**Product**
An uncrewed battery-electric cargo helicopter with one rotor at each end of a long cabin (a tandem rotor cargo eVTOL).

**Who needs it, and why**
- We are a new freight operator on islands and in mountain valleys, where the road or ferry takes hours.
- Two pilot customers wait for the first aircraft. Their flights will change details, so early shapes must not be locked into costly tools.

**Load and flight**
- Payload 315 kg: one 800 x 1,200 mm pallet, loaded to 0.9 m high.
- The pallet goes in from the ground without forklift or crane.
- Ten minutes of hover at full load, with a fifth of the charge left.
- Electric system of 800 V, with 530 kW for short climbs and gusts.
- Take-off mass at most 2,100 kg, the limit of our landing platforms.

**Site**
- Turning rotors stay within 13.5 x 6.5 m.
- Parked blades stay at least 2.3 m above level ground, so that crews can walk under them.
- Touchdown at 1.5 m/s without lasting damage.
- Outdoors in rain, -10 to +40 °C.

**Safety**
- No single electrical fault may take away pitch control, or the lift needed to land.

**Must fit**
- Chargers with GB/T 20234.3 plugs.
- Our tie-down fittings for airline cargo track, pitch 25.4 mm.

**Volume and cost**
- 12 aircraft a year.
- At most EUR 600,000 in parts and labour for each aircraft.
- At most EUR 150,000 for all special tooling.

**Design reasoning**

**Load cases**

I allow 1,585 kg with batteries, so take-off mass is 1,900 kg and each rotor lifts 9.3 kN. The mean lift coefficient in hover is about 0.66. The blades stall near 1.0, so 1.5 g is the flight case. Touchdown gives about 5 g, and I use 6 g for heavy items.

**Two discs on a narrow pad**

1. **Rotors of 5.66 m, masts 6.42 m apart.** Overlapping discs would shorten the aircraft but need a synchronising shaft and gearboxes. The 13.5 m pad lets the discs clear each other by 760 mm, so nothing links them.

2. **Diameter follows from the charge.** Ideal hover power is 9.3 kN x 12.3 m/s = 115 kW a rotor. With 0.65 for blade drag and download on the cabin it is 177 kW. Both rotors, with 8 % drive loss and the auxiliaries, draw about 390 kW. Ten minutes use 65 of 89.6 kWh. Rotors of 5 m would need 13 % more power and use 82 %, which breaks the reserve.

3. **Four battery packs under the floor.** Each weighs about 115 kg. Two more would pass the platform limit. They have no radiator in flight. They are chilled on the ground and warm by an estimated 36 K over a whole charge in hover.

**Turning a rotor without a gearbox**

4. **A direct-drive motor round each mast.** A fast motor with a 7:1 reducer would be lighter, but the reducer is a special item at 12 a year, and one broken tooth stops a rotor. At 700 rpm (73.3 rad/s), hover needs about 2,400 N m. The bought motor gives 2,500 rated and 4,300 peak. The short-time 530 kW asks 265 kW / 73.3 = 3,615 N m a rotor.

5. **Four electrical lanes.** Each lane is one pack, one bridge in each pylon and one of the four windings in each motor. Three lanes give 1,875 N m rated and 3,225 peak: enough for a landing only if the motors hold peak torque that long, which must be tested. Every pitch actuator has two windings, fed from separate 28 V channels.

6. **A 42CrMo4 mast on two taper roller bearings.** Its weakest section, 51 outside and 30 inside, sees 188 MPa of shear at peak torque. Each bearing is rated 132 kN radially. The upper one takes the lift: 14 kN at 1.5 g, which counts as about 20 kN of radial load, and the hub's tilting moment comes on top. It bends the mast too, whose fatigue has still to be worked out.

**Holding blades that pull 58 kN**

7. **Hinges for flap, lag and pitch.** A stiff root would put every turn's in-plane bending into an aluminium spar. The 58 kN pull is an estimate for the whirl test. Each arm stands 16 mm ahead of the mast axis: 58 kN x 16 mm = 930 N m, close to the 800 N m that one blade needs in hover, so the flap bearings share the pull more evenly. Each bearing holds 80 kN static; the fuller one sees an estimated 41 kN at peak torque.

8. **Droop stops.** In flight a blade may drop 10 degrees. At rest that would put its tip at 2.29 m, under the limit. A sprung slide holds it at 2.5 degrees, or 2.64 m, and flies out as the rotor speeds up.

9. **An extruded spar with bonded skins.** A carbon blade needs moulds and a curing line. The 6061 spar forms the aerofoil's nose. Its section of about 720 mm² carries the pull at 80 MPa. Bending and the notches at the bolt holes add to that, so its fatigue life must be calculated, then proved on a rig. The blade has no twist, which costs some hover power.

10. **Three actuators under each swashplate.** Each gives 2,500 N. Shared over three links with a 96 mm horn, that is 240 N m a blade. Thrust-bearing friction takes about 9 N m; the air's twisting moment must be measured. Full collective and full tilt together need 61 mm at an actuator and the stroke is 60, so the last bit of tilt is lost at the ends.

**A body with few moulds**

11. **Bonded sheet on welded tube.** Carbon moulds for an 8.5 m body would eat the tooling money and freeze the shape. I use 1 mm 5052 skins on 30 mm square 6061 frames at 550 pitch. Two keels of 160 x 40 carry packs and floor. Only nose and pylon covers are thermoformed.

12. **Lift enters beams, not skin.** Six feet under each drive pass through the roof into two beams of 120 x 60. Behind the cabin, a strut and a tie on each side lead the rear lift forward; I estimate 7 kN a tie, or 38 MPa.

13. **Sprung legs.** Four cross tubes of 42.4 x 5 stand on four short skids. At rest each leg carries 2.33 kN on a lever of 354 mm: 167 MPa. S355 would take a set at 2.1 g. 42CrMo4 hardened to 38 HRC yields near 1,050 MPa.

**Getting the pallet in**

14. **A ramp in the sloping tail.** A side door would cut frames and skin between the rotors, where the cabin bends most. The opening clears 1,016 mm between the ramp's fittings and 1,070 mm between the sill and the open latch. Two gas springs balance the ramp. The floor lifts out in five panels of 12 mm plywood between two cargo tracks. The sill lies 4 mm lower, so the rear panel's edge is bevelled, or the pallet would catch there.

**Cables, hoses and rain**

15. Channel A runs along the right wall, B along the left. The 800 V leads are orange and enter the pylons through sealed roof grommets. Each pylon has its own pump, radiator and fan. Pack coolant runs to two couplings in the tail. A slinger roofs each guide tube, whose foot has drains. The tube is 0.15 mm under the swashplate ball's bore, so that it still slides when warm.

**Making, at 12 a year**

- Skins, bulkheads, decks and battery cases: laser-cut sheet, rolled or folded where needed. Raw skin edges can cut hands, so they are rounded before painting.
- Frames and cross tubes: bent. Beams: sawn tube.
- Hubs, grips, horns and links: 7075, milled or turned.
- Masts and spindles: turned steel with ground seats.
- Blade spars, root doublers: extruded. Blade tips: printed ASA.
- Floor and windows: routed.
- Bought: motors, inverters, battery modules, actuators, dampers, bearings, avionics, cargo track.

**Assembly and service**

1. Weld the frame in one jig; bond skins and windows.
2. Clamp on the gear; fit avionics shelf and nose.
3. Lower the packs between the keels while the tail is open; lay tracks and floor.
4. Build each drive on its deck, lower it on its feet and bolt it through the beams.
5. Close the pylons, hang the blades, then fit tail plate and ramp.

Packs are reached by lifting floor panels, avionics from the hold.

**Check against the brief**

- Payload 315 kg: not met yet at rated torque. Hover uses 96 % of rated torque. My piece-by-piece mass estimate runs 4 % over, which uses up that margin even without cables and hoses. At 1,963 kg hover takes 2,400 x (1,963 / 1,900)^1.5 = 2,520 N m before cables, and 4 % more, about 2,620, in the thinner air of 40 °C, so the motor needs a higher rating, at a mass and price still to be found.
- Pallet size: met, 800 x 900 through 1,016 x 1,070.
- Loading without forklift: missed. The ramp lies at 19.5 degrees, so the pallet needs 1.0 kN before friction, and more over the steeper toe. That takes a hand winch with a load brake, or the pallet can run back on the crew. Its place and its strap's way over the sill have to be worked out: whoever cranked it ahead of the pallet could hardly get out past the load. The floor's screw heads stand 5 mm up where the pallet's outer runners slide, and would catch them: heads and washers must be sunk into the plywood.
- Ten minutes' hover: not met yet at 40 °C; 27 % left by calculation at 1,900 kg, 24 % at 1,963. A fifth is left only up to 2,030 kg, and in air of 40 °C, 8 % thinner, up to 2,030 x 0.92^(1/3) = about 1,970. The aircraft must lose mass or its packs hold more charge; then the hover is to be tested.
- 800 V and 530 kW: met on ratings at 800 V; the inverters total 640 kW, and the packs give 530 / 0.92 = 576 kW, or 180 A of each lane's 200. Below 720 V a lane passes its rating, so the power left at low charge has to be worked out.
- Take-off mass: not shown yet. About 1,963 kg with the overrun leaves 137 kg for cables, hoses, stronger motors and doubled cooling, whose masses must first be added up. The hover reserve allows only 67 for everything still to be added, and some 10 at 40 °C.
- Pad: met, 12.1 x 5.7 m of 13.5 x 6.5.
- Parked blades: met, 2.64 m less some 0.06 m for the blade's own sag, against 2.3.
- Touchdown: to be tested; about 890 MPa in the legs. A 9 mm floor would come near its strength under a full pallet; at 12 mm the stress is 44 % lower, for some 14 kg more.
- Rain and temperature: to be tested.
- Electrical fault: missed by the cooling, the rest to be tested; three lanes exceed hover torque only at peak rating, and each pylon has a single coolant pump and a single fan. Each needs a second pump, and two smaller fans in place of the one, with a pump and a fan on each 28 V channel, so that one failure leaves cooling for a landing. Where the second pump and its hoses go has to be worked out, and whether the smaller fans move enough air must be tested.
- Charger and track: met for the fit, with a GB/T 20234.3 inlet and track of 25.4 mm pitch. Whether your chargers reach the full voltage of 800 V packs is a question to you.
- 12 a year: to be tested on the first build.
- Cost and tooling: not costed; both need pricing against EUR 600,000 and 150,000 before release. Sheet body, extruded spar, direct drive and bought units serve them.

Other weak spots: thin skins may wrinkle between frames, so their buckling load is to be calculated, and the nose bulkhead has only 0.3 mm round each keel, so its cut-outs must be widened to what the jig can hold. The grip of skid plugs and lead grommets, and the battery module screws, need a vibration test.

**Open points, not yet in the model**

- Release waits for: stronger motors, less mass or more charge for hover at 40 °C, doubled pumps and fans, the braked winch, sunk floor screws, wider keel cut-outs in the nose bulkhead. It also waits for the sum of the masses still to be added, the fatigue lives of masts and blade spars, and the pricing.

design.py (build123d, millimetres) builds the pieces and their assembly, and ends with product, the parts list, where each made piece names the folder of its shop programs. Its other words: bodies: what moves as one, the first standing still; joins: how the copies of a body hold; joints: a tree, each at 0 in the pose drawn; stops: copies that meet at the end of a range; loops: pins that close a linkage; springs: their two ends; cables: drawn only; order: each copy with the way it comes from, and how far; show: about six seconds of the product at work; bends: pressed aside as the other moves; carries: the load of its use; yearly: how many are made in a year; spec: the ratings, loads, sizes and flows of such a product; drives: what moves each axis; tools: tool points with their payload; balances: it walks, flies, swims or balances; tolerances: datums, sizes and fits that matter, by piece. Part 1 of 6:

FILE: design.py
"""Tandem rotor cargo eVTOL: a cabin on four skids, with a direct-drive three-blade rotor on a pylon at each end."""

import math
from collections import defaultdict
from functools import cache
from typing import NamedTuple

from build123d import *


def sin(angle):
    return math.sin(math.radians(angle))


def cos(angle):
    return math.cos(math.radians(angle))


def tan(angle):
    return math.tan(math.radians(angle))


# Body. x points to the nose, from midway between the masts.
BELLY, ROOF = 250, 1950
HALF = 740  # half the width
ROOF_R, BELLY_R = 300, 150
SKIN, SKIN_LAP, SEAM = 1, 25, 1
BAY, FIRST_FRAME, BAYS = 550, -2855, 11
STATIONS = [FIRST_FRAME + BAY * k for k in range(BAYS + 1)]
TAIL_X, TAIL_SLOPE, TAIL_PLATE = -2250, 48, 2
TAIL_TIP = TAIL_X - (ROOF - BELLY) / tan(TAIL_SLOPE)
TAIL_SKIN_END = TAIL_TIP + 3
WINDOW_Z, WINDOW_W, WINDOW_H, WINDOW_R = 1400, 410, 340, 95
WINDOW_BORDER, WINDOW_LAP, PANE, WINDOW_SEAL = 20, 20, 3, 1.5
WINDOWS = [x + BAY / 2 for x in STATIONS[:-1]]
NOSE_X, NOSE_LENGTH, NOSE_BROW, NOSE_KNEE = STATIONS[-1], 1555, 385, 735
NOSE_TAPER, NOSE_DRAFT, NOSE_EDGE_R, NOSE_KNEE_R = 6.5, 1.2, 130, 220
NOSE_WALL = 8
NOSE_JOINT, NOSE_GASKET = 3.5, (8, 5)  # the nose squeezes a sponge strip against the last frame
NOSE_SLOPE = math.degrees(math.atan2(ROOF - NOSE_KNEE, NOSE_LENGTH - NOSE_BROW))
NOSE_PANEL_FROM, NOSE_PANEL_TO, NOSE_PANEL_LOW, NOSE_PANEL_HIGH, NOSE_PANEL_R = 130, 1440, 860, 1030, 120
NOSE_TRIM = 30
GNSS_X, GNSS_D, GNSS_H, AERIAL_X, AERIAL_CHORD, AERIAL_H, AERIAL_SCREWS = 170, 210, 78, 1940, 110, 145, 70
SERVICE_X, SERVICE_Z, SERVICE_H = WINDOWS[5], 800, 180  # on the left side, between the rotors' discs
INLET_X, INLET_D, INLET_SCREWS, GROUND_X, KEY_X, SIDE_STOP_X, PANEL_HOLE = 130, 70, 80, 45, -40, -150, 22.3

# Structure under the skin
TUBE, TUBE_WALL = 30, 2
FRAME_IN = HALF - SKIN - TUBE
FRAME_XS = [*STATIONS[:-1], NOSE_X - TUBE / 2]
TAIL_ARCH_FOOT, SILL_ARCH_FOOT = 992, 410
TIE_TOP, TIE_FOOT, BAY_DOUBLER = 1125, 540, 1.5  # a strut and a tie lead the rear rotor's lift from the tail arch to the sill arch: 7 kN and 40 MPa in each tie, if the skin took none
GUSSET, GUSSET_TOP, GUSSET_PITCH, GUSSET_RIVETS = 2.5, 1095, 40, 4
WEB, WEB_INSET, WEB_SIDE, WEB_TOP, WEB_R, WEB_FOOT, WEB_PLAY = 5, 9, 90, 250, 200, 500, 0.3
KEEL_Y, KEEL_W, KEEL_H, KEEL_WALL, KEEL_END = 520, 40, 160, 3, 3620
KEEL_Z = BELLY + SKIN + TUBE
KEEL_TOP = KEEL_Z + KEEL_H
FLOOR_BEAM_H, FLOOR_BEAM_WALL, FLOOR, FLOOR_HALF, FLOOR_SCREW_Y, FLOOR_BEVEL = 40, 3, 12, 612, 350, 30
FLOOR_Z = KEEL_TOP + FLOOR_BEAM_H
RAIL_Y, RAIL_W, RAIL_H, RAIL_BASE, RAIL_WALL = 630, 34, 28, 19, 3  # cargo track, pitch 25.4; screwed to every floor beam: 3.1 kN between two bends it with 120 MPa, in an end bay with 140
BEAM_Y, BEAM_W, BEAM_H, BEAM_WALL, BEAM_OUT, BEAM_IN, ROOF_BEAM_H = 185, 60, 120, 4, 240, 1470, 40
BEAM_TOP = ROOF - SKIN - TUBE
STRINGER, STRINGER_Z, STRINGER_FROM, STRINGER_TO = 25, 1170, STATIONS[1] - TUBE / 2, STATIONS[-2] + TUBE / 2
SILL_HALF, SILL = 505, 8
CROSS_BEAM, WEB_HOLE, WEB_HOLE_Z, WEB_CABLE_Y = 990, 110, BEAM_TOP - 90, 645
RIVET_NUT_HOLE, RIVET_NUT_LENGTH = 9, 12
FINGER_Y, FINGER_HOLE = 570, 30
DOUBLER_T, ROOF_DOUBLER = 2, (260, 150)
CLEAT, CLEAT_T, CLEAT_YS, CLEAT_ZS, NOSE_HOLE = 40, 6, (-390, -130, 130, 390), (520, 860, 1200, 1540), 9

# Tail ramp, measured up the slope from the belly's edge
HINGE_U, RAMP_TOP, RAMP_HALF, RAMP_GAP, RAMP_SWING = 322, 1790, 550, 4, 73  # it lands on level ground 5.5 deg before its stops
POST_FROM, POST_LENGTH, DOOR_POST_Y = 290, 1560, 554
RIB_H, RIBS, TREAD, TREAD_HALF, HEEL, TOE = 40, 8, 2.5, 513, 125, 300  # the tread runs down to the skin at hinge and toe
CROSS_BEAM_US, PAD_D, PAD_H, PAD_BACK, PAD_CLEAR = (255, 1846), 40, 8, 40, 1
HINGE_LENGTH, HINGE_LEAF, HINGE_T, HINGE_KNUCKLE, HINGE_HOLE_X, HINGE_RIVETS = 900, 38, 2.5, 9, 24, range(-420, 421, 105)
LUG_T, HORN_TIP, HORN_FOOT, ANCHOR = 5, (-48, 136), (50, 220), (425, 52)  # the gas spring's eyes: up the slope from the hinge, and inward
SPRING_Y, SPRING_EYE, SPRING_TUBE, PIN_HEAD = 529, 20, 270, 13  # two springs of 500 N leave about 30 N to the hand, and let the ramp lie
RIB_YS = [(SPRING_Y - SPRING_EYE / 2 - 1.5 * LUG_T) * (2 * k / (RIBS - 1) - 1) for k in range(RIBS)]
LATCH_U, LATCH_DEPTH, LATCH_SQUEEZE, STOP_BUTTON_U, STOP_BUTTON_Y = 1812, 16, 1, 1745, 640
TONGUE, TONGUE_W, TONGUE_LEAD, TONGUE_REACH = 6, 36, (12, 4), 82

# Landing gear
GEAR_XS = [STATIONS[k] for k in (2, 3, 9, 10)]
LEG_D, LEG_WALL, LEG_FLAT, LEG_R, LEG_ANGLE = 42.4, 5, 640, 200, 55  # hardened: the legs give 52 mm, and take a touchdown at 1.8 m/s without a set
SKID_D, SKID_WALL, SKID_LENGTH, SKID_HOLE = 60, 3, 760, 43
LEG_SEAT = math.sqrt((SKID_D / 2 - SKID_WALL) ** 2 - (LEG_D / 2) ** 2)  # a leg stands on the inside of its skid
CLAMP_L, CLAMP_W, CLAMP_H, CLAMP_SCREWS, CLAMP_GAP = 100, 40, 34, 72, 0.3
CLAMP_BORE, CLAMP_RUBBER = 52, 5.2  # rubber in the clamps lets the tube bow between them
LEG_Z = BELLY - SKIN - CLAMP_H
LEG_RUN = (LEG_Z - LEG_R * (1 - cos(LEG_ANGLE)) - SKID_D / 2) / sin(LEG_ANGLE)
SKID_Y = LEG_FLAT + LEG_R * sin(LEG_ANGLE) + LEG_RUN * cos(LEG_ANGLE)

# Pylons. z counts from the roof, x from the mast toward the middle of the aircraft.
MAST_X = 3210
PYLON_R, PYLON_TAIL_R, PYLON_SPAN, PYLON_H, PYLON_EDGE_R = 300, 230, 420, 695, 40
PYLON_FALL, PYLON_FALL_X, PYLON_FALL_R, PYLON_CROWN = 15, 170, 600, 2
PYLON_WALL = 7
PYLON_GAP = 6  # rain that falls on the deck drains under the covers
OPENING_R, COAMING = 215, 7
VENT_D, VENT_PITCH, VENT_ROWS = 50, 58, {35: 5, 87: 4, 139: 3}  # cooling air enters round the mast; the fan blows it into the room over the baffle, and out through these
PYLON_LEAN = math.degrees(math.asin((PYLON_R - PYLON_TAIL_R) / PYLON_SPAN))
FEET = [(x, y) for x in (-185, 185, PYLON_SPAN) for y in (-BEAM_Y, BEAM_Y)]
FOOT_D, FOOT_SHANK, FOOT_HOLE = 45, 25, 48  # the bead of sealant between foot and roof is left out
DECK_Z, DECK, DECK_EYE, DECK_PLAY = 20, 12, 300, 0.1
RISER_X, RISER_Y, RISER_HOLE, TRUNK_HOLE, LEAD_X, LEAD_EYE, POWER_CABLE, DRIVE_CABLE = 500, 80, 46, 60, 380, 36, 25, 18
EAR = 6  # the units on the deck and on the avionics shelf are screwed on from above, by their ears
BLOCK, BLOCK_Y, BLOCK_SCREWS = (140, 28, 120), 15, [(-82, 0), (82, 0)]
INVERTER, INVERTER_X, INVERTER_SCREWS = (250, 100, 220), 435, [(x, y) for x in (-137, 137) for y in (-35, 35)]
RADIATOR, RADIATOR_X, RADIATOR_Z, FAN_D, FAN_H = (300, 300, 50), 420, 470, 260, 55
RADIATOR_POSTS = [(RADIATOR_X + dx, dy) for dx in (-135, 135) for dy in (-142, 142)]
BAFFLE_X, BAFFLE_T, BAFFLE_GAP, BAFFLE_OPENING, FAN_LEAD_X, FAN_LEAD_Y, BAFFLE_HOLE = 258, 2, 3, (240, 270), 600, BLOCK_Y, 16
POST_D, PUMP_AT, PUMP_D, PUMP_H, PUMP_SCREWS = 16, (335, 192), 80, 125, [(-50, 0), (50, 0)]
TANK_AT, TANK_D, TANK_H, TANK_SCREWS = (335, 196), 70, 125, (-22, 22)  # on the baffle, where its level is the highest of the loop

# Motor. z counts from the deck
MOTOR_Z, MOTOR_H, MOTOR_D, MOTOR_WAIST, MOTOR_FLANGE = DECK_Z + DECK, 288, 474, 450, 32
MOTOR_TOP = MOTOR_Z + MOTOR_H
MOTOR_PCD, MOTOR_SCREWS = 452, 12
SHIELD_RIM, SHIELD_PLATE, SHIELD_BOSS_D, SHIELD_BOSS, SHIELD_EYE, SHIELD_LIP = 12, 15, 160, 42, 80, 5
STATOR_D, STATOR_BORE, STACK_Z, STACK, WINDING, JACKET_WALL, JACKET_FLANGE = 430, 360, 44, 200, 22, 7, 10
JACKET_CHANNEL, JACKET_RINGS, JACKET_CORD, JACKET_GROOVE = (130, 224), (120, 234), 4, (3.2, 5.4)
MAGNET_D, MAGNET_BORE, MAGNET_FLANGE_BORE, MAGNET_FLANGE, CARRIER_PCD, CARRIER_SCREWS = 357, 330, 280, 16, 305, 8
CARRIER_Z, CARRIER_DISC, CARRIER_HUB_D, CARRIER_HUB = 74, 14, 120, 60
BEARING_BORE, BEARING_D, BEARING_T, BEARING_CONE, BEARING_CUP = 70, 125, 26.25, 24, 21  # taper roller bearing 30214
BEARING_Z = SHIELD_BOSS - BEARING_CUP
LINER_D, LINER_WALL, LINER_PRESS, CUP_SHOULDER, GREASE_RING = 133, 4, 0.1, 113, 0.3
SEAL_D, SEAL_W, SLEEVE_D, KEY_Z = 90, 10, 95, 60
SLEEVE_Z = BEARING_Z + BEARING_T + GREASE_RING
RESOLVER_BORE, RESOLVER_H, RESOLVER_PCD = 126, 20, 146
BRAKE_D, BRAKE_BORE, BRAKE_PCD, BRAKE_DISC, BRAKE_GAP = 270, 200, 230, 8, 0.5
PHASE_ANGLE, TERMINAL_BOX, PORT_Z, PORT_ANGLE = 28, (42, 56, 50), 180, 50
GALLERY_D, GALLERY_W, RING_RAMP = 434, 24, 8  # the O-rings, 431.6 across, pass the ports clear of the wall, and meet the bore on ramps of 14 deg
LEAD_R, LEAD_ANGLE, LEAD_HOLE, MOTOR_DRAIN_PCD = 94, 90, 10, 284
COVER_POST_Z = 250

# Rotor. z counts from the roof, x from the mast along a blade, y toward its leading edge.
HUB_Z, RADIUS, CHORD, BLADES, DROOP = 815, 2830, 190, 3, 2.5
ROTORS = {"rear": (-1, -82), "front": (1, -119)}  # end and sense of turning, azimuth of the first blade
RPM = 700
MAST_D, MAST_BORE, MAST_END, MAST_THREAD, MAST_NUT = 58, 30, 3, 50, (70, 13.5)
SPLINE_TEETH, CARRIER_MODULE, HUB_MODULE, SPLINE_PLAY = 32, 2.5, 1.75, 0.05
CONE_D, CONE_H, CONE_ANGLE, CONE_PROUD, MAST_NECK, NECK_RAMP, HOB_ROOM = 68, 14, 15, 4, 51, 7, 16  # the mast nut clamps the hub between two cones
FLAP_X, FLAP_DOWN, FLAP_UP = 100, 10, 16  # stops in flight: coning of 0 to 5 deg and 9 deg of cyclic stay clear of both
LEAD = 16  # each arm stands ahead of the mast's axis, so that the blade's pull cancels the drive moment on its flap bearings
FLAP_PIN, LAG_PIN, PIN_THREAD, PIN_NUT, PIN_BORE, PIN_CAP = 40, 35, 30, (45, 11), 14, (66, 8, 46)  # the cap's diameter, height and flats
KEEPER_R, LOCK_PIN, NUT_LOCK = 27, (4, 40), (126, 2)  # second locks: a screw through each pin's cap, a spring pin behind its nut, and a tongued plate round the mast nut
NUT_SLOT = (2.5, 6)  # depth and width
FLAP_NEEDLE, FLAP_WASHER = (52, 37), (66, 1.5)  # RNA 69/32 UU, 80 kN static: the fuller one bears 35 kN in hover and 41 kN at peak torque
EYE_D, EYE_W, EYE_H, EYE_CORNER, EYE_BACK, EYE_FRONT, EYE_BEVEL, EYE_BEVEL_ANGLE, NECK_D, SHOULDER_X = 100, 78, 68, 8, 37, 40, 16, 30, 58, 154
HUB_ARM, HUB_REACH, HUB_FILLET, HUB_FLOOR, HUB_SLOT_X, HUB_SLOT_R, HUB_BOLT_R = 112, 135, 25, 10, 46, 11, 51
HUB_SLOT = EYE_W + 2 * FLAP_WASHER[1] + 0.2
FLAP_PIN_Z = round(HUB_FLOOR + EYE_H / 2 * cos(FLAP_DOWN) + EYE_FRONT * sin(FLAP_DOWN) + 0.03, 1)
HUB_H = round(FLAP_PIN_Z + EYE_H / 2 * cos(FLAP_UP) + EYE_FRONT * sin(FLAP_UP) + 0.05, 1)
HUB_LOW, STOP_PLATE, STOP_PLATE_EYE = HUB_Z - FLAP_PIN_Z, 12, MAST_NUT[0] + 2
MAST_TOP = HUB_LOW + HUB_H + CONE_PROUD + MAST_NUT[1] + 3
REST_X, SLIDE_X, SLIDE_L, SLIDE_W, SLIDE_STEM, SLIDE_TRAVEL, SLIDE_PIN = FLAP_X - 29, FLAP_X - 35, 12, 30, 16, 20, (6, 60)  # droop stop
SLIDE_PIN_X, SLIDE_LOCK, REST_SCREW, REST_HEAD = SLIDE_X + 2, (3, STOP_PLATE), (6, 12), (10, 4)  # a spring pin ISO 8752 behind its dowel, and a screw ISO 4017 under it
SLIDE_SPRING = {"wire": 0.7, "outer": 9, "active_coils": 20, "free_length": 50, "fitted_length": 40}  # the slide flies out between 300 and 460 rpm
JOURNAL_D, SPINDLE_THREAD, PILOT_D, PILOT_X, GRIP_WASHER, SHOULDER_R = 45, 39, 30, 238, 4, 3
NEEDLE_RING = (35, PILOT_D, 26)  # inner ring IR 30 x 35 x 26
SPINDLE_END = PILOT_X + NEEDLE_RING[2]
HORN_X, HORN_T, HORN_SPIGOT, HORN_D, HORN_Y, HORN_BOSS, HORN_PCD, HORN_SCREWS = SHOULDER_X + GRIP_WASHER, 23, 3, 118, 96, 28, 100, 8  # the screws and their key pass the spindle's eye
GRIP_X = HORN_X + HORN_T
THRUST_X, THRUST_D, THRUST_W = GRIP_X + HORN_SPIGOT, 73, 20  # roller thrust bearing 81209
SPINDLE_NUT, CROWN, NUT_PIN = (60, 22), (55, 9, 7), (6, 55)  # castle nut DIN 979: flats and height; its crown's diameter, height and slots
NEEDLE_W, INNER_NEEDLE_D, OUTER_NEEDLE_D, OUTER_NEEDLE_X = 20, 52, 42, 241  # HK4520 and HK3520
GRIP_FLANGE, GRIP_BARREL, GRIP_D, GRIP_BORE, GRIP_END = 27, 84, 76, 74, 356
TONGUE_X, TONGUE_R, GRIP_TONGUE, LAG_BUSH, BUSH_FLANGE = 272, 11, 36, 39, 2
LAG_X, LAG = 320, (-7, 6)  # the blade swings at 0.45 of the rotor's speed; it leads its arm by 3 deg without torque, and lies in line with it in hover
LAG_LINK, LAG_LINK_GAP, LAG_EYE_R, LAG_END_R = 10, GRIP_TONGUE + 2 * BUSH_FLANGE, 36, 24
DAMPER_Y, DAMPER_XS, DAMPER_D, DAMPER_ROD, DAMPER_EAR_R = -80, (HORN_X + HORN_T / 2, LAG_X + 10), 36, 12, 16
BLADE_X, BLADE_BOLTS, BLADE_BOLT = 365, (395, 455), 16
TRIM_AT, TRIM_WASHER, TRIM_WASHERS = (385, -40), (30, 8.4, 3), 4  # up to seven washers of 15 g trim a blade in steps of 0.006 kg m; their screw bars one that is upside down
BLADE_THICKNESS, TRAILING_EDGE, SPAR_BACK = 0.12, 2, 72
FAIRING_T, FAIRING_LAP, FAIRING_FLAT, FAIRING_FROM, FAIRING_MITRE, CORE_BACK = 0.5, 34, 1, 37, 60, 176  # the skins lie in the spar's rebates from 34 behind its nose
SPAR_ARCS = (1, 4, 12, FAIRING_LAP)
SPAR_W, SPAR_H, GLUE = 40, 15, 0.15
ROOT_INSERT, DOUBLER, DOUBLER_W = 400, 120, 48
TIP, TIP_SWEEP, TIP_TRAIL = 280, 165, 12
TIP_TANG, TIP_STEP, TIP_REACH, TIP_THIN, TIP_END = 100, 90, 215, 7, (-75, -55)  # the swept bar in the tip
DOWEL, TANG_DOWELS, TIP_DOWEL = (8, 20), (-75, -30), (45, -13)
BALANCE_ATS, BALANCE_WEIGHT = [(18, -5), (70, -21)], (16, 10)  # four screws of 2 g (nylon), 13 g (steel) or 30 g (tungsten) in the tip balance a blade over 0.29 kg m

# Swashplate. z counts from its ball
SWASH_Z, COLLECTIVE, CYCLIC, STROKE = 574, (-6, 26), 6, (-20, 40)  # -3.5 to 15.5 deg at the blades, and 9 deg each way
GUIDE_D, GUIDE_BORE, GUIDE_COLLAR, GUIDE_FLANGE_D, GUIDE_FLANGE, GUIDE_PCD, GUIDE_SPIGOT = 80, 70, 88, 140, 12, 116, 2
GUIDE_PLAY = 0.15  # the aluminium tube grows in the steel ball as the motor warms it
DRAIN, DRAIN_Z, SLINGER, SLINGER_GAP = 6, 4, (104, MAST_D - 1, 4), 1
UNIBALL_D, UNIBALL_W, SPHERE_D, SPHERE_W = 130, 50, 115, 75  # spherical plain bearing GE80 FW
RACE_BORE, RACE_D, RACE_W, RACE_NIP = 150, 176, 13, 0.15  # four-point bearing; it stands proud of its seats, so that the retainers clamp it
RING_TOP, RING_LIP, RETAINER, RETAINER_SCREWS = UNIBALL_W / 2, 4, 4, 6
FIXED_LOW, FIXED_FLANGE, FIXED_R, TURNING_LOW, TURNING_R = -36, 28, 95, -2, 100
FIXED_PCD, TURNING_PCD = 140, 188
BALL_D, BALL_NECK, BALL_W, EYE_R, SEAT_W, SEAT_ANGLE, ROD_END_H, CHEEK = 19, 12.6, 24, 14, 9, 20, 48, 10  # wide-ball rod end, bore 10
FORK_W, FORK_SLOT, FORK_THROAT, SLOT_R = BALL_W + 2 * CHEEK, BALL_W + 0.1, EYE_R + 5, 6
ACTUATOR_R, ACTUATOR_ANGLES, STAY_ANGLE, ACTUATOR_D, ACTUATOR_ROD, ACTUATOR_SOCKETS = 140, (0, 120, 240), 180, 56, 20, (50, 80)
FIXED_PIN_Z, TURNING_PIN_Z = FIXED_LOW + FIXED_FLANGE / 2, (TURNING_LOW + RING_TOP) / 2
BRACKET_L, BRACKET_BASE, BRACKET_PIN, BRACKET_SCREWS = 64, 10, 32, 46
ACTUATOR_LENGTH = SWASH_Z + FIXED_PIN_Z - MOTOR_TOP - BRACKET_PIN
PIVOT, PIVOT_THREAD, PIVOT_WASHER, HORN_SEAT = 10, 16, (20, 10.5, 2), 18.5  # the controls' bolts lie with their ground shanks in reamed holes
LINK_R, LINK_ANGLE = math.hypot(FLAP_X, LEAD + HORN_Y), math.degrees(math.atan2(LEAD + HORN_Y, FLAP_X))
LINK_LENGTH, LINK_D, LINK_SHORT, FINE = HUB_Z - SWASH_Z - TURNING_PIN_Z, 16, 30, 1
DRIVER_ANGLE, DRIVER_R = LINK_ANGLE - 180 / BLADES, 78
SCISSOR, SCISSOR_R, SCISSOR_T, SCISSOR_W, SCISSOR_SLOT, SCISSOR_THROAT, SCISSOR_BUSH = 118, 11, 20, 40, 22.2, 30, 12
SCISSOR_ARM = 100  # shorter than the fork, so that the driver's knee stays under the lag damper's bolt
LUG_L, LUG_BASE, LUG_PIN, LUG_SCREWS = 60, 11, 62, 44

# Batteries and avionics
PACK_XS, BOX_X = WINDOWS[2:6], WINDOWS[6]
TRAY_W, TRAY_L, TRAY_H, TRAY_T, TRAY_END, TRAY_SCREWS = 470, 990, 173, 2, 3, (-150, 150)
RIM, RIM_W, RIM_SCREW = 6, 22, 11  # the rim's thickness and width; its screws stand so far from its opening
LID_T, LID_LIP, LID_LINER, LID_GASKET, LID_GAP, LID_PITCH = 2, 15, 1, 3, 2, (160, 168)  # the vents open at 0.04 bar: 1.9 kN on a lid, 105 N a screw
LID_SCREW = (5.5, LID_T + LID_GAP, 4, 5, 8.5, 2.4, 2.5)  # DIN 923; its shoulder sets the gasket's squeeze
COOLANT_Y, COOLANT_Z, COOLANT_LINE, COOLANT_HOLE, COUPLING_U = 472, 395, 16, 22, 120
BURST_VENTS, BURST_HOLE = [(x, y) for x in (-120, 120) for y in (-473, 473)], 24
LIFT_LUG, LIFT_LUG_Y, LIFT_HOLE = (60, 30, 5), 528, 14
MODULE, MODULE_PITCH, JUNCTION_W, MODULE_SCREW_X, TERMINAL_X = (440, 188, 156), 191, 150, 190, 170
MODULE_YS = [(JUNCTION_W + 3) / 2 + MODULE_PITCH * (k - 1.5) for k in range(4)]
JUNCTION_Y = MODULE_YS[0] - (MODULE[1] + JUNCTION_W) / 2 - 3
BUSBAR_PITCH, BUSBAR_W, BUSBAR_T = 80, 25, 3
OUTLET_Z, OUTLET_HOLE = 360, 50
SOCKET_FLANGE, SOCKET_DEPTH, SOCKET_SCREWS = (84, 54, 14), 29, [(x, y) for x in (-33, 33) for y in (-18, 18)]
PLUG_D, PLUG_REACH, PLUG_NECK, PLUG_HEAD = 42, 20, 50, (66, 44, 42)
BOX, BOX_HOOD = (380, 110, 130), (70, 50, 33)
SHELF_X, SHELF_W, SHELF_HALF, SHELF_T = 3455, 460, 545, 6
SHELF_BEAM, SHELF_BEAM_H, SHELF_BEAM_XS = 990, 60, (-130, 110)  # the loaded shelf sags 0.1; its first mode lies over 50 Hz, clear of the blades' 35
BOARD, BOARD_HOLES, STANDOFF = (120, 80, 1.6), [(x, y) for x in (-54, 54) for y in (-34, 34)], 10
BOARD_ATS, BOARD_CASE, CASE_WALL = [(-130, -300), (-130, 300)], (140, 100, 46), 2.4
AVIONICS = {  # size, and places on the shelf
    "Flight computer": ((150, 110, 55), [(-130, -110), (-130, 110)]),
    "Radio": ((120, 80, 40), [(110, -190), (110, 190)]),
    "Converter": ((220, 150, 80), [(100, -390), (100, 390)]),
    "Backup battery": ((180, 130, 120), [(115, -72), (115, 72)]),
    "Fuse box": ((150, 100, 50), [(-130, -440), (-130, 440)]),
}
BOARD_PLUGS = {"Supply": (0, -30), "Computer": (38, -30), "Radio": (-38, -30), "Contactors": (-38, 30), "Other contactors": (-53, 4), "Side stop": (38, 30), "Tail stop": (14, 30), "Hold": (-12, 30)}
WALL_Y, REAR_WALL_Y, FRONT_RISER, REAR_RISER, CABLE_LIFT = 722, 692, 2680, -2825, 30
ALTIMETER, ALTIMETER_X = (110, 80, 35), 3860

# Screws in tapped holes and plain nuts are set with threadlocker, hose barbs with thread sealant; neither is drawn
# ISO 4762 head and key; ISO 4032 width and height; coarse pitch; clearance hole
HEADS = {3: (5.5, 2.5), 4: (7, 3), 5: (8.5, 4), 6: (10, 5), 8: (13, 6), 10: (16, 8), 16: (24, 14)}
NUTS = {6: (10, 5.2), 8: (13, 6.8), 10: (16, 8.4), 12: (18, 10.8), 16: (24, 14.8)}
PITCH = {3: 0.5, 4: 0.7, 5: 0.8, 6: 1, 8: 1.25, 10: 1.5, 12: 1.75, 16: 2}
CORE = {4: 3.3, 5: 4.2, 6: 5, 8: 6.8, 10: 8.5, 16: 14.5}
CLEAR = {3: 3.4, 4: 4.5, 5: 5.5, 6: 6.6, 8: 9, 10: 11, 16: 17}

EDGE = 0.5  # lead-in chamfer
PRESS, RACE_PLAY, PILOT_PLAY = 0.04, 0.04, 0.2  # on the diameter: of a bearing in its seat, of a thin race that a retainer clamps, and of a large centring spigot

ON = (Align.CENTER, Align.CENTER, Align.MIN)
UNDER = (Align.CENTER, Align.CENTER, Align.MAX)
UP, DOWN, FORE, AFT, LEFT, RIGHT = (0, 0, 1), (0, 0, -1), (1, 0, 0), (-1, 0, 0), (0, 1, 0), (0, -1, 0)
SLOPE = Plane((TAIL_X, 0, BELLY), x_dir=(-cos(TAIL_SLOPE), 0, sin(TAIL_SLOPE)), z_dir=(-sin(TAIL_SLOPE), 0, -cos(TAIL_SLOPE)))


# Features that many pieces share


class Bore(NamedTuple):
    """A drilled hole. kind: "plain", "reamed", "tapped" (through) or "blind" (tapped to depth, and drilled three pitches further)."""

    at: tuple
    along: tuple
    d: float
    depth: float
    kind: str = "plain"
    fine: float = 0  # the pitch, if it isn't the coarse one

    @property
    def pitch(self):
        return self.fine or PITCH[self.d]

    @property
    def core(self):
        return self.d - self.fine if self.fine else CORE[self.d]


def drill(bores):
    """Cuts the holes into the part that is being built."""
    for hole in {b[2:]: b for b in bores}.values():
        with Locations(*[Plane(b.at, z_dir=b.along) for b in bores if b[2:] == hole[2:]]):
            Cylinder(hole.d / 2, hole.depth, align=ON, mode=Mode.SUBTRACT)
            if hole.kind == "blind":
                Cylinder(hole.core / 2, hole.depth + 3 * hole.pitch, align=ON, mode=Mode.SUBTRACT)
                with Locations((0, 0, hole.depth + 3 * hole.pitch)):
                    Cone(hole.core / 2, 0, hole.core / 2 / tan(59), align=ON, mode=Mode.SUBTRACT)


def polar(r, angle, z=0.0):
    return (r * cos(angle), r * sin(angle), z)


def circle_of(pcd, count, z=0.0, start=0.0):
    return [polar(pcd / 2, start + 360 * k / count, z) for k in range(count)]


def half_section(outside, inside, along="Z"):
    """What lies between two lists of (diameter, place along the axis), ready to be revolved."""
    points = [(s, d / 2) if along == "X" else (d / 2, s) for d, s in outside + inside[::-1]]
    with BuildSketch(Plane.XY if along == "Y" else Plane.XZ) as half:
        Polygon(*points, align=None)
    return half.sketch


def belt(*circles):
    """The outline that a belt takes round circles (x, y, radius), listed anticlockwise."""
    normals = []
    for (x, y, r), (next_x, next_y, next_r) in zip(circles, circles[1:] + circles[:1]):
        run = Vector(next_x - x, next_y - y)
        normals.append(run.normalized().rotate(Axis.Z, -math.degrees(math.acos((r - next_r) / run.length))))
    rim = lambda k, normal: Vector(circles[k][:2]) + normal * circles[k][2]
    with BuildSketch() as outline:
        with BuildLine():
            for k, normal in enumerate(normals):
                TangentArc(rim(k, normals[k - 1]), rim(k, normal), tangent=normals[k - 1].rotate(Axis.Z, 90))
                Line(rim(k, normal), rim((k + 1) % len(circles), normal))
        make_face()
    return outline.sketch


def box_tube(width, height, wall):
    with BuildSketch() as tube:
        Rectangle(width, height)
        Rectangle(width - 2 * wall, height - 2 * wall, mode=Mode.SUBTRACT)
    return tube.sketch


def folded(points, thickness):
    """The section of a sheet along its middle line, with square bends of one thickness inside radius."""
    with BuildSketch() as sheet:
        with BuildLine() as middle:
            FilletPolyline(*points, radius=1.5 * thickness)
        trace(middle.line, line_width=thickness)
    return sheet.sketch


def grommet(hole, bore, length):
    """A rubber sleeve, pushed into a hole up to its flange."""
    with BuildPart() as sleeve:
        revolve(half_section([(hole - 1, -length), (hole, 1 - length), (hole, 0), (hole + 6, 0), (hole + 6, 2)], [(bore, -length), (bore, 2)]), Axis.Z)
    return sleeve.part


def ring(outside, inside, height, z=0.0):
    with BuildPart() as part:
        with Locations((0, 0, z)):
            Cylinder(outside / 2, height, align=ON)
            Cylinder(inside / 2, height, align=ON, mode=Mode.SUBTRACT)
    return part.part


# Skin


def body_section(inset=0.0, side=0.0, top=0.0, bottom=0.0):
    """The cabin's outline in (y, z), inset all round and further at the sides, top and bottom."""
    half, low, high = HALF - inset - side, BELLY + inset + bottom, ROOF - inset - top
    with BuildSketch() as outline:
        Polygon((-half, low), (half, low), (half, high), (-half, high), align=None)
        fillet(outline.vertices().group_by(Axis.Y)[-1], ROOF_R - inset)
        fillet(outline.vertices().group_by(Axis.Y)[0], BELLY_R - inset)
    return outline.sketch


def window_outline(grow=0.0):
    with BuildSketch() as outline:
        RectangleRounded(WINDOW_W + 2 * grow, WINDOW_H + 2 * grow, WINDOW_R + grow)
    return outline.sketch


def side_skin(start, end, origin, holes=()):
    """The right side's skin between two stations, rolled round roof and belly corners. Its edges are square to the sheet. holes: (x, z, diameter)."""
    with BuildLine(Plane.YZ.offset(start - origin + SEAM / 2)) as girth:
        Line((SKIN_LAP + BELLY_R - HALF, BELLY), (BELLY_R - HALF, BELLY))
        RadiusArc((BELLY_R - HALF, BELLY), (-HALF, BELLY + BELLY_R), BELLY_R)
        Line((-HALF, BELLY + BELLY_R), (-HALF, ROOF - ROOF_R))
        RadiusArc((-HALF, ROOF - ROOF_R), (ROOF_R - HALF, ROOF), ROOF_R)
        Line((ROOF_R - HALF, ROOF), (SKIN_LAP + ROOF_R - HALF, ROOF))
    outside = Shell.extrude(girth.wire(), (end - start - SEAM, 0, 0))
    if start < TAIL_X:
        inboard = Pos(-origin, 0, 0) * SLOPE.location * Box(4 * ROOF, 4 * HALF, 2 * ROOF, align=UNDER)
        outside = Shell([part for face in outside.faces() for part in face.intersect(inboard) or []])
    with BuildPart() as skin:
        add(Solid.thicken(outside, math.copysign(SKIN, outside.faces().filter_by(Plane.XZ)[0].normal_at().Y)))
        for x in WINDOWS:
            if start < x < end:
                extrude(Plane.XZ * Pos(x - origin, WINDOW_Z) * window_outline(-WINDOW_BORDER), amount=HALF + 1, mode=Mode.SUBTRACT)
        drill([Bore((x, -HALF, z), LEFT, d, SKIN) for x, z, d in holes])
    return skin.part


def mirrored(shape, about=Plane.XZ):
    with BuildPart() as other:
        add(mirror(shape, about, mode=Mode.PRIVATE))
    return other.part


def make_side_skin():
    return side_skin(STATIONS[5], STATIONS[7], STATIONS[6])


INLET_CORNERS = [(INLET_X + x * INLET_SCREWS / 2, z * INLET_SCREWS / 2) for x in (-1, 1) for z in (-1, 1)]
SERVICE_HOLES = [(INLET_X, 0, INLET_D + 1), *[(x, 0, PANEL_HOLE) for x in (GROUND_X, KEY_X, SIDE_STOP_X)], *[(x, z, CLEAR[5]) for x, z in INLET_CORNERS]]
SERVICE_SKIN_HOLES = [(STATIONS[6] - SERVICE_X - x, SERVICE_Z + z, d) for x, z, d in SERVICE_HOLES]


def make_service_skin():
    """A side skin that has the charge inlet, the ground socket, the master switch and a stop button in it."""
    return side_skin(STATIONS[5], STATIONS[7], STATIONS[6], SERVICE_SKIN_HOLES)


def make_short_side_skin():
    return side_skin(STATIONS[2], STATIONS[3], WINDOWS[2])


def make_aft_skin_right():
    return side_skin(STATIONS[0], STATIONS[2], TAIL_X)


def make_aft_skin_left():
    return mirrored(make_aft_skin_right())


def make_tail_skin_right():
    return side_skin(TAIL_SKIN_END, STATIONS[0], TAIL_X)


def make_tail_skin_left():
    return mirrored(make_tail_skin_right())


def flat_skin(start, end, half, holes):
    """A strip that laps over the side skins' edges; holes: (x, y, diameter) along the whole body."""
    with BuildPart() as skin:
        with BuildSketch():
            Rectangle(end - start - SEAM, 2 * half)
            for x, y, d in holes:
                if start < x < end:
                    with Locations((x - (start + end) / 2, y)):
                        Circle(d / 2, mode=Mode.SUBTRACT)
        extrude(amount=SKIN)
    return skin.part


ROOF_SEAMS, BELLY_SEAMS = (TAIL_TIP, STATIONS[3], STATIONS[8], NOSE_X), (TAIL_X, STATIONS[6], NOSE_X)
ROOF_HOLES = [(end * (MAST_X - x), y, FOOT_HOLE) for end in (-1, 1) for x, y in FEET]
RISER_HOLES = [(RISER_X, -RISER_Y, RISER_HOLE), (RISER_X, RISER_Y, RISER_HOLE), (RISER_X, 0, TRUNK_HOLE)]
ROOF_HOLES += [(end * (MAST_X - x), y, d) for end in (-1, 1) for x, y, d in RISER_HOLES]
AERIAL_HOLES = [(dx * AERIAL_SCREWS / 2, 0, CLEAR[5] if dx else 14) for dx in (-1, 0, 1)]
ROOF_HOLES += [(x + dx, y, d) for x in (GNSS_X, AERIAL_X) for dx, y, d in AERIAL_HOLES]
BELLY_HOLES = [(x + dx * CLAMP_SCREWS / 2, side * KEEL_Y, CLEAR[10]) for x in GEAR_XS for dx in (-1, 1) for side in (-1, 1)]
BELLY_HOLES += [(x + dx, y, BURST_HOLE + 1) for x in PACK_XS for dx, y in BURST_VENTS]


def make_rear_roof_skin():
    return flat_skin(*ROOF_SEAMS[0:2], HALF - ROOF_R, ROOF_HOLES)


def make_middle_roof_skin():
    return flat_skin(*ROOF_SEAMS[1:3], HALF - ROOF_R, ROOF_HOLES)


def make_front_roof_skin():
    return flat_skin(*ROOF_SEAMS[2:4], HALF - ROOF_R, ROOF_HOLES)


def make_rear_belly_skin():
    return flat_skin(*BELLY_SEAMS[0:2], HALF - BELLY_R, BELLY_HOLES)


def make_front_belly_skin():
    return flat_skin(*BELLY_SEAMS[1:3], HALF - BELLY_R, BELLY_HOLES)


def plate(length, width, thickness, holes=()):
    with BuildPart() as sheet:
        Box(length, width, thickness, align=ON)
        drill([Bore((x, y, 0), UP, d, thickness) for x, y, d in holes])
    return sheet.part


def make_roof_strap():
    """It fills the room between a frame and the roof strip, is bonded to both, and closes the strip's seam from below."""
    return plate(TUBE, 2 * (HALF - ROOF_R - SKIN_LAP) - SEAM, SKIN)


def make_belly_strap():
    return plate(TUBE, 2 * (HALF - BELLY_R - SKIN_LAP) - SEAM, SKIN)


def make_aerial_doubler():
    return plate(*ROOF_DOUBLER, DOUBLER_T, AERIAL_HOLES)


def make_service_plate():
    """It backs the skin from frame to frame."""
    return plate(BAY - TUBE - 2 * SEAM, SERVICE_H, DOUBLER_T, SERVICE_HOLES)


def make_window():
    with BuildPart() as pane:
        extrude(window_outline(WINDOW_LAP - WINDOW_BORDER), amount=PANE)
    return pane.part


def make_window_seal():
    """It trims the opening's edge and is not squeezed: the bond of the pane keeps the water out."""
    with BuildPart() as seal:
        with BuildSketch():
            add(window_outline())
            add(window_outline(-WINDOW_BORDER - 2), mode=Mode.SUBTRACT)
        extrude(amount=WINDOW_SEAL)
    return seal.part


@cache
def nose_form(inset, back=0):
    """The nose as a solid, inset from its outside, from back behind its joint to its tip."""
    tip, knee = NOSE_LENGTH - inset, NOSE_KNEE - inset * tan((90 - NOSE_SLOPE) / 2)
    with BuildPart() as form:
        loft([Plane.YZ.offset(x) * body_section(inset, x * tan(NOSE_TAPER), x * tan(NOSE_DRAFT), x * tan(NOSE_DRAFT)) for x in (-back, NOSE_LENGTH + 100)], ruled=True)
        with BuildSketch(Plane.XZ) as side:
            Polygon((-back - 1, 0), (tip, 0), (tip, knee), (tip - (ROOF + 50 - knee) / tan(NOSE_SLOPE), ROOF + 50), (-back - 1, ROOF + 50), align=None)
            fillet(side.vertices().sort_by_distance((tip, knee))[0], NOSE_KNEE_R - inset)
        extrude(amount=HALF + 50, both=True, mode=Mode.INTERSECT)
        across_knee = lambda e: abs(e.center().Z - NOSE_KNEE) < NOSE_KNEE_R and e.bounding_box().size.Y > HALF
        fillet([e for e in form.edges() if e.bounding_box().min.X > NOSE_BROW / 2 and not across_knee(e)], NOSE_EDGE_R - inset)
    return form.part


def cleat_places():
    """Where the cleats lie on the inside of the nose, from its rim: x forward along the wall, z outward."""
    foot = WEB - NOSE_JOINT
    walls = [((0, side * HALF, z), (0, side, 0), NOSE_TAPER) for side in (-1, 1) for z in CLEAT_ZS]
    walls += [((0, y, z), out, NOSE_DRAFT) for z, out in ((ROOF, UP), (BELLY, DOWN)) for y in CLEAT_YS]
    places = []
    for at, out, lean in walls:
        ahead, outward = Vector(FORE) * cos(lean) - Vector(out) * sin(lean), Vector(FORE) * sin(lean) + Vector(out) * cos(lean)
        start = foot + CLEAT_T * sin(lean)
        places.append(Plane(Vector(at) + (start, 0, 0) - Vector(out) * (NOSE_WALL + start * tan(lean)) + ahead * CLEAT / 2, x_dir=ahead, z_dir=outward))
    return places


NOSE_BORES = [Bore((MAST_X - x - NOSE_X - NOSE_JOINT, y, ROOF), DOWN, FOOT_HOLE, 3 * NOSE_WALL) for x, y in FEET if MAST_X - x > NOSE_X]
NOSE_BORES += [Bore(tuple(at.origin + at.z_dir * (NOSE_WALL + 1)), tuple(-at.z_dir), NOSE_HOLE, NOSE_WALL + 2) for at in cleat_places()]
CLEAT_BORES = [Bore((0, 0, CLEAT_T), DOWN, 5, CLEAT_T, "tapped")]


def make_nose_cleat():
    """Welded to the bulkhead along its inner side only, so that the nose lies flat on it."""
    with BuildPart() as cleat:
        Box(CLEAT, CLEAT, CLEAT_T, align=ON)
        drill(CLEAT_BORES)
    return cleat.part


def make_nose_gasket():
    """It lies flat, in (y, z). Its ends meet under the belly."""
    with BuildPart() as strip:
        with BuildSketch():
            add(body_section(SKIN / 2))
            add(body_section(SKIN / 2 + NOSE_GASKET[0]), mode=Mode.SUBTRACT)
        extrude(amount=NOSE_GASKET[1])
    return strip.part


def make_nose():
    """It stays on: the avionics are reached from the hold, through the nose bulkhead."""
    with BuildPart() as nose:
        add(nose_form(0))
        add(nose_form(NOSE_WALL, 30), mode=Mode.SUBTRACT)
        drill(NOSE_BORES)
    return nose.part


def nose_panel_outline(grow=0.0):
    with BuildSketch() as outline:
        Polygon((NOSE_PANEL_FROM, -NOSE_PANEL_LOW / 2), (NOSE_PANEL_TO, -NOSE_PANEL_HIGH / 2), (NOSE_PANEL_TO, NOSE_PANEL_HIGH / 2), (NOSE_PANEL_FROM, NOSE_PANEL_LOW / 2), align=None)
        fillet(outline.vertices(), NOSE_PANEL_R)
        if grow:
            offset(amount=grow)
    return outline.sketch


def make_nose_panel():
    with BuildPart() as panel:
        extrude(nose_panel_outline(), amount=PANE)
    return panel.part


def make_nose_trim():
    """The frame that lies on the rim of the nose panel."""
    with BuildPart() as trim:
        with BuildSketch():
            add(nose_panel_outline())
            add(nose_panel_outline(-NOSE_TRIM), mode=Mode.SUBTRACT)
        extrude(amount=WINDOW_SEAL)
    return trim.part


def pylon_plan(inset):
    big, small = PYLON_R - inset, PYLON_TAIL_R - inset
    a, b = (big * sin(PYLON_LEAN), big * cos(PYLON_LEAN)), (PYLON_SPAN + small * sin(PYLON_LEAN), small * cos(PYLON_LEAN))
    with BuildSketch() as plan:
        with BuildLine():
            ThreePointArc(a, (-big, 0), (a[0], -a[1]))
            Line((a[0], -a[1]), (b[0], -b[1]))
            ThreePointArc((b[0], -b[1]), (PYLON_SPAN + small, 0), b)
            Line(b, a)
        make_face()
    return plan.sketch

@cache
def pylon_form(inset, past=0):
    """The pylon's left half as a solid, inset from its outside; it runs past its lower edge and the rim of the mast opening."""
    top, end, beyond = PYLON_H - inset, PYLON_SPAN + PYLON_TAIL_R + 50, 50
    with BuildPart() as form:
        extrude(Plane.XY.offset(PYLON_GAP - past) * pylon_plan(inset), amount=PYLON_H + 50 + past)
        with BuildSketch(Plane.XZ.offset(beyond)) as side:
            Polygon((-end, -100), (end, -100), (end, top - (end - PYLON_FALL_X) * tan(PYLON_FALL)), (PYLON_FALL_X, top), (-end, top), align=None)
            fillet(side.vertices().sort_by_distance((PYLON_FALL_X, top))[0], PYLON_FALL_R - inset)
        extrude(amount=2 * PYLON_R, dir=(0, 1, -tan(PYLON_CROWN)), mode=Mode.INTERSECT)
        across_top = lambda e: e.geom_type == GeomType.LINE and e.bounding_box().size.Y > PYLON_TAIL_R
        fillet([e for e in form.edges() if e.bounding_box().min.Z > PYLON_H / 2 and e.center().Y > 1 - beyond and not across_top(e)], PYLON_EDGE_R - inset)
        with Locations((0, 0, PYLON_H)):
            Cylinder(OPENING_R + PYLON_WALL - inset, 200)
        on_coaming = lambda e: all(abs(math.hypot(p.X, p.Y) - OPENING_R - PYLON_WALL + inset) < 0.01 and PYLON_H - 60 < p.Z < PYLON_H and p.Y > -beyond for p in (e @ 0.3, e @ 0.7))
        fillet([e for e in form.edges() if on_coaming(e) and e.bounding_box().size.X > 1], COAMING + inset)
        split(bisect_by=Plane.XY.offset(PYLON_H + COAMING + past), keep=Keep.BOTTOM)
        split(bisect_by=Plane.XZ, keep=Keep.BOTTOM)
    return form.part


def cover_screws(side):
    """Where the screws meet the outside of a pylon cover, and the outward direction there."""
    z = DECK_Z + DECK / 2
    rim = [(0, PYLON_R, 140, z), (PYLON_SPAN / 2, (PYLON_R + PYLON_TAIL_R) / 2, 90 - PYLON_LEAN, z), (PYLON_SPAN, PYLON_TAIL_R, 40, z), (0, PYLON_R, 105, MOTOR_Z + COVER_POST_Z)]
    return [(Vector(x, 0, 0) + polar(r, side * angle, height), Vector(polar(1, side * angle))) for x, r, angle, height in rim]


def cover_bores(side):
    slope = Pos(RADIATOR_X, 0, PYLON_H - (RADIATOR_X - PYLON_FALL_X) * tan(PYLON_FALL)) * Rot(0, PYLON_FALL, 0)
    vents = [(slope * Pos(VENT_PITCH * (k - (count - 1) / 2), side * y, 0)).position for y, count in VENT_ROWS.items() for k in range(count)]
    bores = [Bore(tuple(at), (-sin(PYLON_FALL), 0, -cos(PYLON_FALL)), VENT_D, 3 * PYLON_WALL) for at in vents]
    return bores + [Bore(tuple(at + out), tuple(-out), CLEAR[5], PYLON_WALL + 2) for at, out in cover_screws(side)]


def make_pylon_cover_left():
    with BuildPart() as cover:
        add(pylon_form(0))
        add(pylon_form(PYLON_WALL, 20), mode=Mode.SUBTRACT)
        split(bisect_by=Plane.XZ.offset(-SEAM / 2), keep=Keep.BOTTOM)
        drill(cover_bores(1))
    return cover.part


def make_pylon_cover_right():
    return mirrored(make_pylon_cover_left())


# Frames and beams


def frame(foot=None):
    """Square tube bent to the inside of the skin: a ring that is butt welded under the belly, or an arch down to foot."""
    with BuildPart() as hoop:
        for inset, mode in ((0, Mode.ADD), (TUBE_WALL, Mode.SUBTRACT)):
            with BuildSketch(Plane.YZ):
                add(body_section(SKIN + inset))
                add(body_section(SKIN + TUBE - inset), mode=Mode.SUBTRACT)
            extrude(amount=TUBE / 2 - inset, both=True, mode=mode)
        Box(2 * TUBE, 2 * HALF if foot else SEAM, foot or WINDOW_Z, align=ON, mode=Mode.SUBTRACT)
    return hoop.part


def make_ring_frame():
    return frame()


def make_sill_arch():
    return frame(SILL_ARCH_FOOT)


def make_tail_arch():
    return frame(TAIL_ARCH_FOOT)


def bulkhead(foot=None):
    """The web that spreads a rotor's lift from the drive beams into a frame. It lies flat, in (y, z)."""
    low = foot - 2 * WEB_R if foot else FLOOR_Z + WEB_SIDE
    with BuildPart() as web:
        with BuildSketch():
            add(body_section(WEB_INSET))
            with Locations((0, (low + ROOF - WEB_TOP) / 2)):
                RectangleRounded(2 * (HALF - WEB_SIDE), ROOF - WEB_TOP - low, WEB_R, mode=Mode.SUBTRACT)
            with Locations(*[(y, BEAM_TOP - BEAM_H / 2 - WEB_PLAY) for y in (-BEAM_Y, BEAM_Y)]):
                Rectangle(BEAM_W + 2 * WEB_PLAY, BEAM_H + 2 * WEB_PLAY, mode=Mode.SUBTRACT)
            with Locations(*[(y, WEB_HOLE_Z) for y in (-400, 0, 400)]):
                Circle(WEB_HOLE / 2, mode=Mode.SUBTRACT)
            if foot:
                Rectangle(2 * HALF, 2 * foot, mode=Mode.SUBTRACT)
            else:
                with Locations(*[(y, KEEL_Z + KEEL_H / 2) for y in (-KEEL_Y, KEEL_Y)]):
                    Rectangle(KEEL_W + 2 * WEB_PLAY, KEEL_H + 2 * WEB_PLAY, mode=Mode.SUBTRACT)
                with Locations(*[(y, OUTLET_Z) for y in (-WEB_CABLE_Y, -330, -110, 110, 330, WEB_CABLE_Y)]):
                    Circle(WEB_HOLE / 2, mode=Mode.SUBTRACT)
        extrude(amount=WEB)
    return web.part


def make_cabin_bulkhead():
    return bulkhead(WEB_FOOT)


def make_tail_bulkhead():
    return bulkhead(TAIL_ARCH_FOOT + 20)


def make_nose_bulkhead():
    return bulkhead()


KEEL_START = TAIL_X + TAIL_PLATE / sin(TAIL_SLOPE) - (KEEL_Z + KEEL_H / 2 - BELLY) / tan(TAIL_SLOPE)
KEEL_BORES = [Bore((x, -KEEL_W / 2, OUTLET_Z - KEEL_Z - KEEL_H / 2), LEFT, OUTLET_HOLE, KEEL_W) for x in WINDOWS[1:]]
KEEL_NUT_XS = [x + dx for x in (*PACK_XS, BOX_X, SHELF_X) for dx in TRAY_SCREWS]
KEEL_BORES += [Bore((x, 0, KEEL_H / 2), DOWN, RIVET_NUT_HOLE, KEEL_WALL) for x in KEEL_NUT_XS]


def make_keel_beam():
    with BuildPart() as keel:
        extrude(Plane.YZ.offset(KEEL_END) * box_tube(KEEL_W, KEEL_H, KEEL_WALL), amount=KEEL_START - KEEL_H - KEEL_END)
        split(bisect_by=Plane((KEEL_START, 0, 0), z_dir=SLOPE.z_dir), keep=Keep.BOTTOM)
        drill(KEEL_BORES)
    return keel.part


def beam(width, height, wall, length, bores=(), start=0.0):
    """A length of box tube along x."""
    with BuildPart() as tube:
        extrude(Plane.YZ.offset(start) * box_tube(width, height, wall), amount=length)
        drill(bores)
    return tube.part


FLOOR_BEAM_BORES = [Bore((FRAME_IN + y, 0, FLOOR_BEAM_H / 2), DOWN, RIVET_NUT_HOLE, FLOOR_BEAM_WALL) for y in (-RAIL_Y, -FLOOR_SCREW_Y, FLOOR_SCREW_Y, RAIL_Y)]
DRIVE_BEAM_BORES = [Bore((x, 0, BEAM_H / 2), DOWN, FOOT_SHANK, BEAM_H) for x, y in FEET if y > 0]
ROOF_BEAM_LENGTH = 2 * (MAST_X - BEAM_IN)


def make_floor_beam():
    return beam(TUBE, FLOOR_BEAM_H, FLOOR_BEAM_WALL, 2 * FRAME_IN, FLOOR_BEAM_BORES)


def make_drive_beam():
    return beam(BEAM_W, BEAM_H, BEAM_WALL, BEAM_OUT + BEAM_IN, DRIVE_BEAM_BORES, -BEAM_OUT)


def make_roof_beam():
    return beam(BEAM_W, ROOF_BEAM_H, TUBE_WALL, ROOF_BEAM_LENGTH)


def make_stringer():
    return beam(STRINGER, STRINGER, TUBE_WALL, STRINGER_TO - STRINGER_FROM)


def make_cross_beam():
    """It keeps a bulkhead's web from buckling, and stiffens the tail plate at hinge and latch."""
    return beam(TUBE, TUBE, TUBE_WALL, CROSS_BEAM)


def make_shelf_beam():
    return beam(TUBE, SHELF_BEAM_H, TUBE_WALL, SHELF_BEAM)


def beside_slope(u, w):
    """(x, z) of a point that lies u up the tail's slope and w inside it."""
    return (TAIL_X - u * cos(TAIL_SLOPE) + w * sin(TAIL_SLOPE), BELLY + u * sin(TAIL_SLOPE) + w * cos(TAIL_SLOPE))


POST_W = TAIL_PLATE + TUBE / 2
GUSSET_US = [round((TAIL_X - FRAME_XS[0] + POST_W * sin(TAIL_SLOPE)) / cos(TAIL_SLOPE)) - GUSSET_PITCH * (k + 0.25) for k in range(GUSSET_RIVETS)]
POST_BORES = [Bore((u - POST_FROM, -TUBE / 2, 0), LEFT, 4.9, TUBE_WALL) for u in GUSSET_US]


def make_tail_post():
    """The outer two are riveted to the gussets; in the door posts the holes vent the welds."""
    return beam(TUBE, TUBE, TUBE_WALL, POST_LENGTH, POST_BORES)


def make_tail_gusset():
    """It joins the foot of the tail arch to a tail post. It lies flat, in (x, z)."""
    aft, fore = FRAME_XS[0] - TUBE / 2 + 3, FRAME_XS[0] + TUBE / 2 - 3
    low, high = GUSSET_US[-1] - GUSSET_PITCH / 2, GUSSET_US[0] + GUSSET_PITCH / 2
    with BuildPart() as gusset:
        with BuildSketch() as outline:
            Polygon((fore, GUSSET_TOP), (aft, GUSSET_TOP), beside_slope(high, TAIL_PLATE + 2), beside_slope(low, TAIL_PLATE + 2), beside_slope(low, TUBE), align=None)
            fillet(outline.vertices(), 5)
        extrude(amount=GUSSET, dir=UP)
        drill([Bore((*beside_slope(u, POST_W), 0), UP, 4.9, GUSSET) for u in GUSSET_US])
    return gusset.part


BRACE_FROM, BRACE_TO = FRAME_XS[0] + TUBE / 2, FRAME_XS[1] - TUBE / 2 - WEB
TIE_LENGTH, TIE_ANGLE = math.hypot(BRACE_TO - BRACE_FROM, TIE_TOP - TIE_FOOT), math.degrees(math.atan2(TIE_TOP - TIE_FOOT, BRACE_TO - BRACE_FROM))


def make_tail_strut():
    return beam(STRINGER, STRINGER, TUBE_WALL, BRACE_TO - BRACE_FROM)


def make_tail_tie():
    upright = Vector(cos(TIE_ANGLE), 0, sin(TIE_ANGLE))
    with BuildPart() as tie:
        add(beam(STRINGER, STRINGER, TUBE_WALL, TIE_LENGTH + 2 * STRINGER, start=-STRINGER))
        split(bisect_by=Plane((0, 0, 0), z_dir=upright), keep=Keep.TOP)
        split(bisect_by=Plane((TIE_LENGTH, 0, 0), z_dir=upright), keep=Keep.BOTTOM)
    return tie.part


def make_bay_doubler():
    """Bonded inside the skin round the last window, it keeps that bay from wrinkling under the rear rotor's lift. It lies flat, in (x, z)."""
    aft, fore, top = BRACE_FROM + 6, BRACE_TO - 6, ROOF - ROOF_R
    over_post = lambda x: BELLY + (TAIL_X - x) * tan(TAIL_SLOPE) + (TAIL_PLATE + TUBE + 3) / cos(TAIL_SLOPE)
    low = BELLY + BELLY_R + TUBE
    with BuildPart() as doubler:
        with BuildSketch() as outline:
            Polygon((fore, top), (aft, top), (aft, over_post(aft)), (aft + (over_post(aft) - low) / tan(TAIL_SLOPE), low), (fore, low), align=None)
            fillet(outline.vertices(), 10)
            with Locations((WINDOWS[0], WINDOW_Z)):
                add(window_outline(WINDOW_LAP - WINDOW_BORDER + 2), mode=Mode.SUBTRACT)
        extrude(amount=BAY_DOUBLER, dir=UP)
    return doubler.part
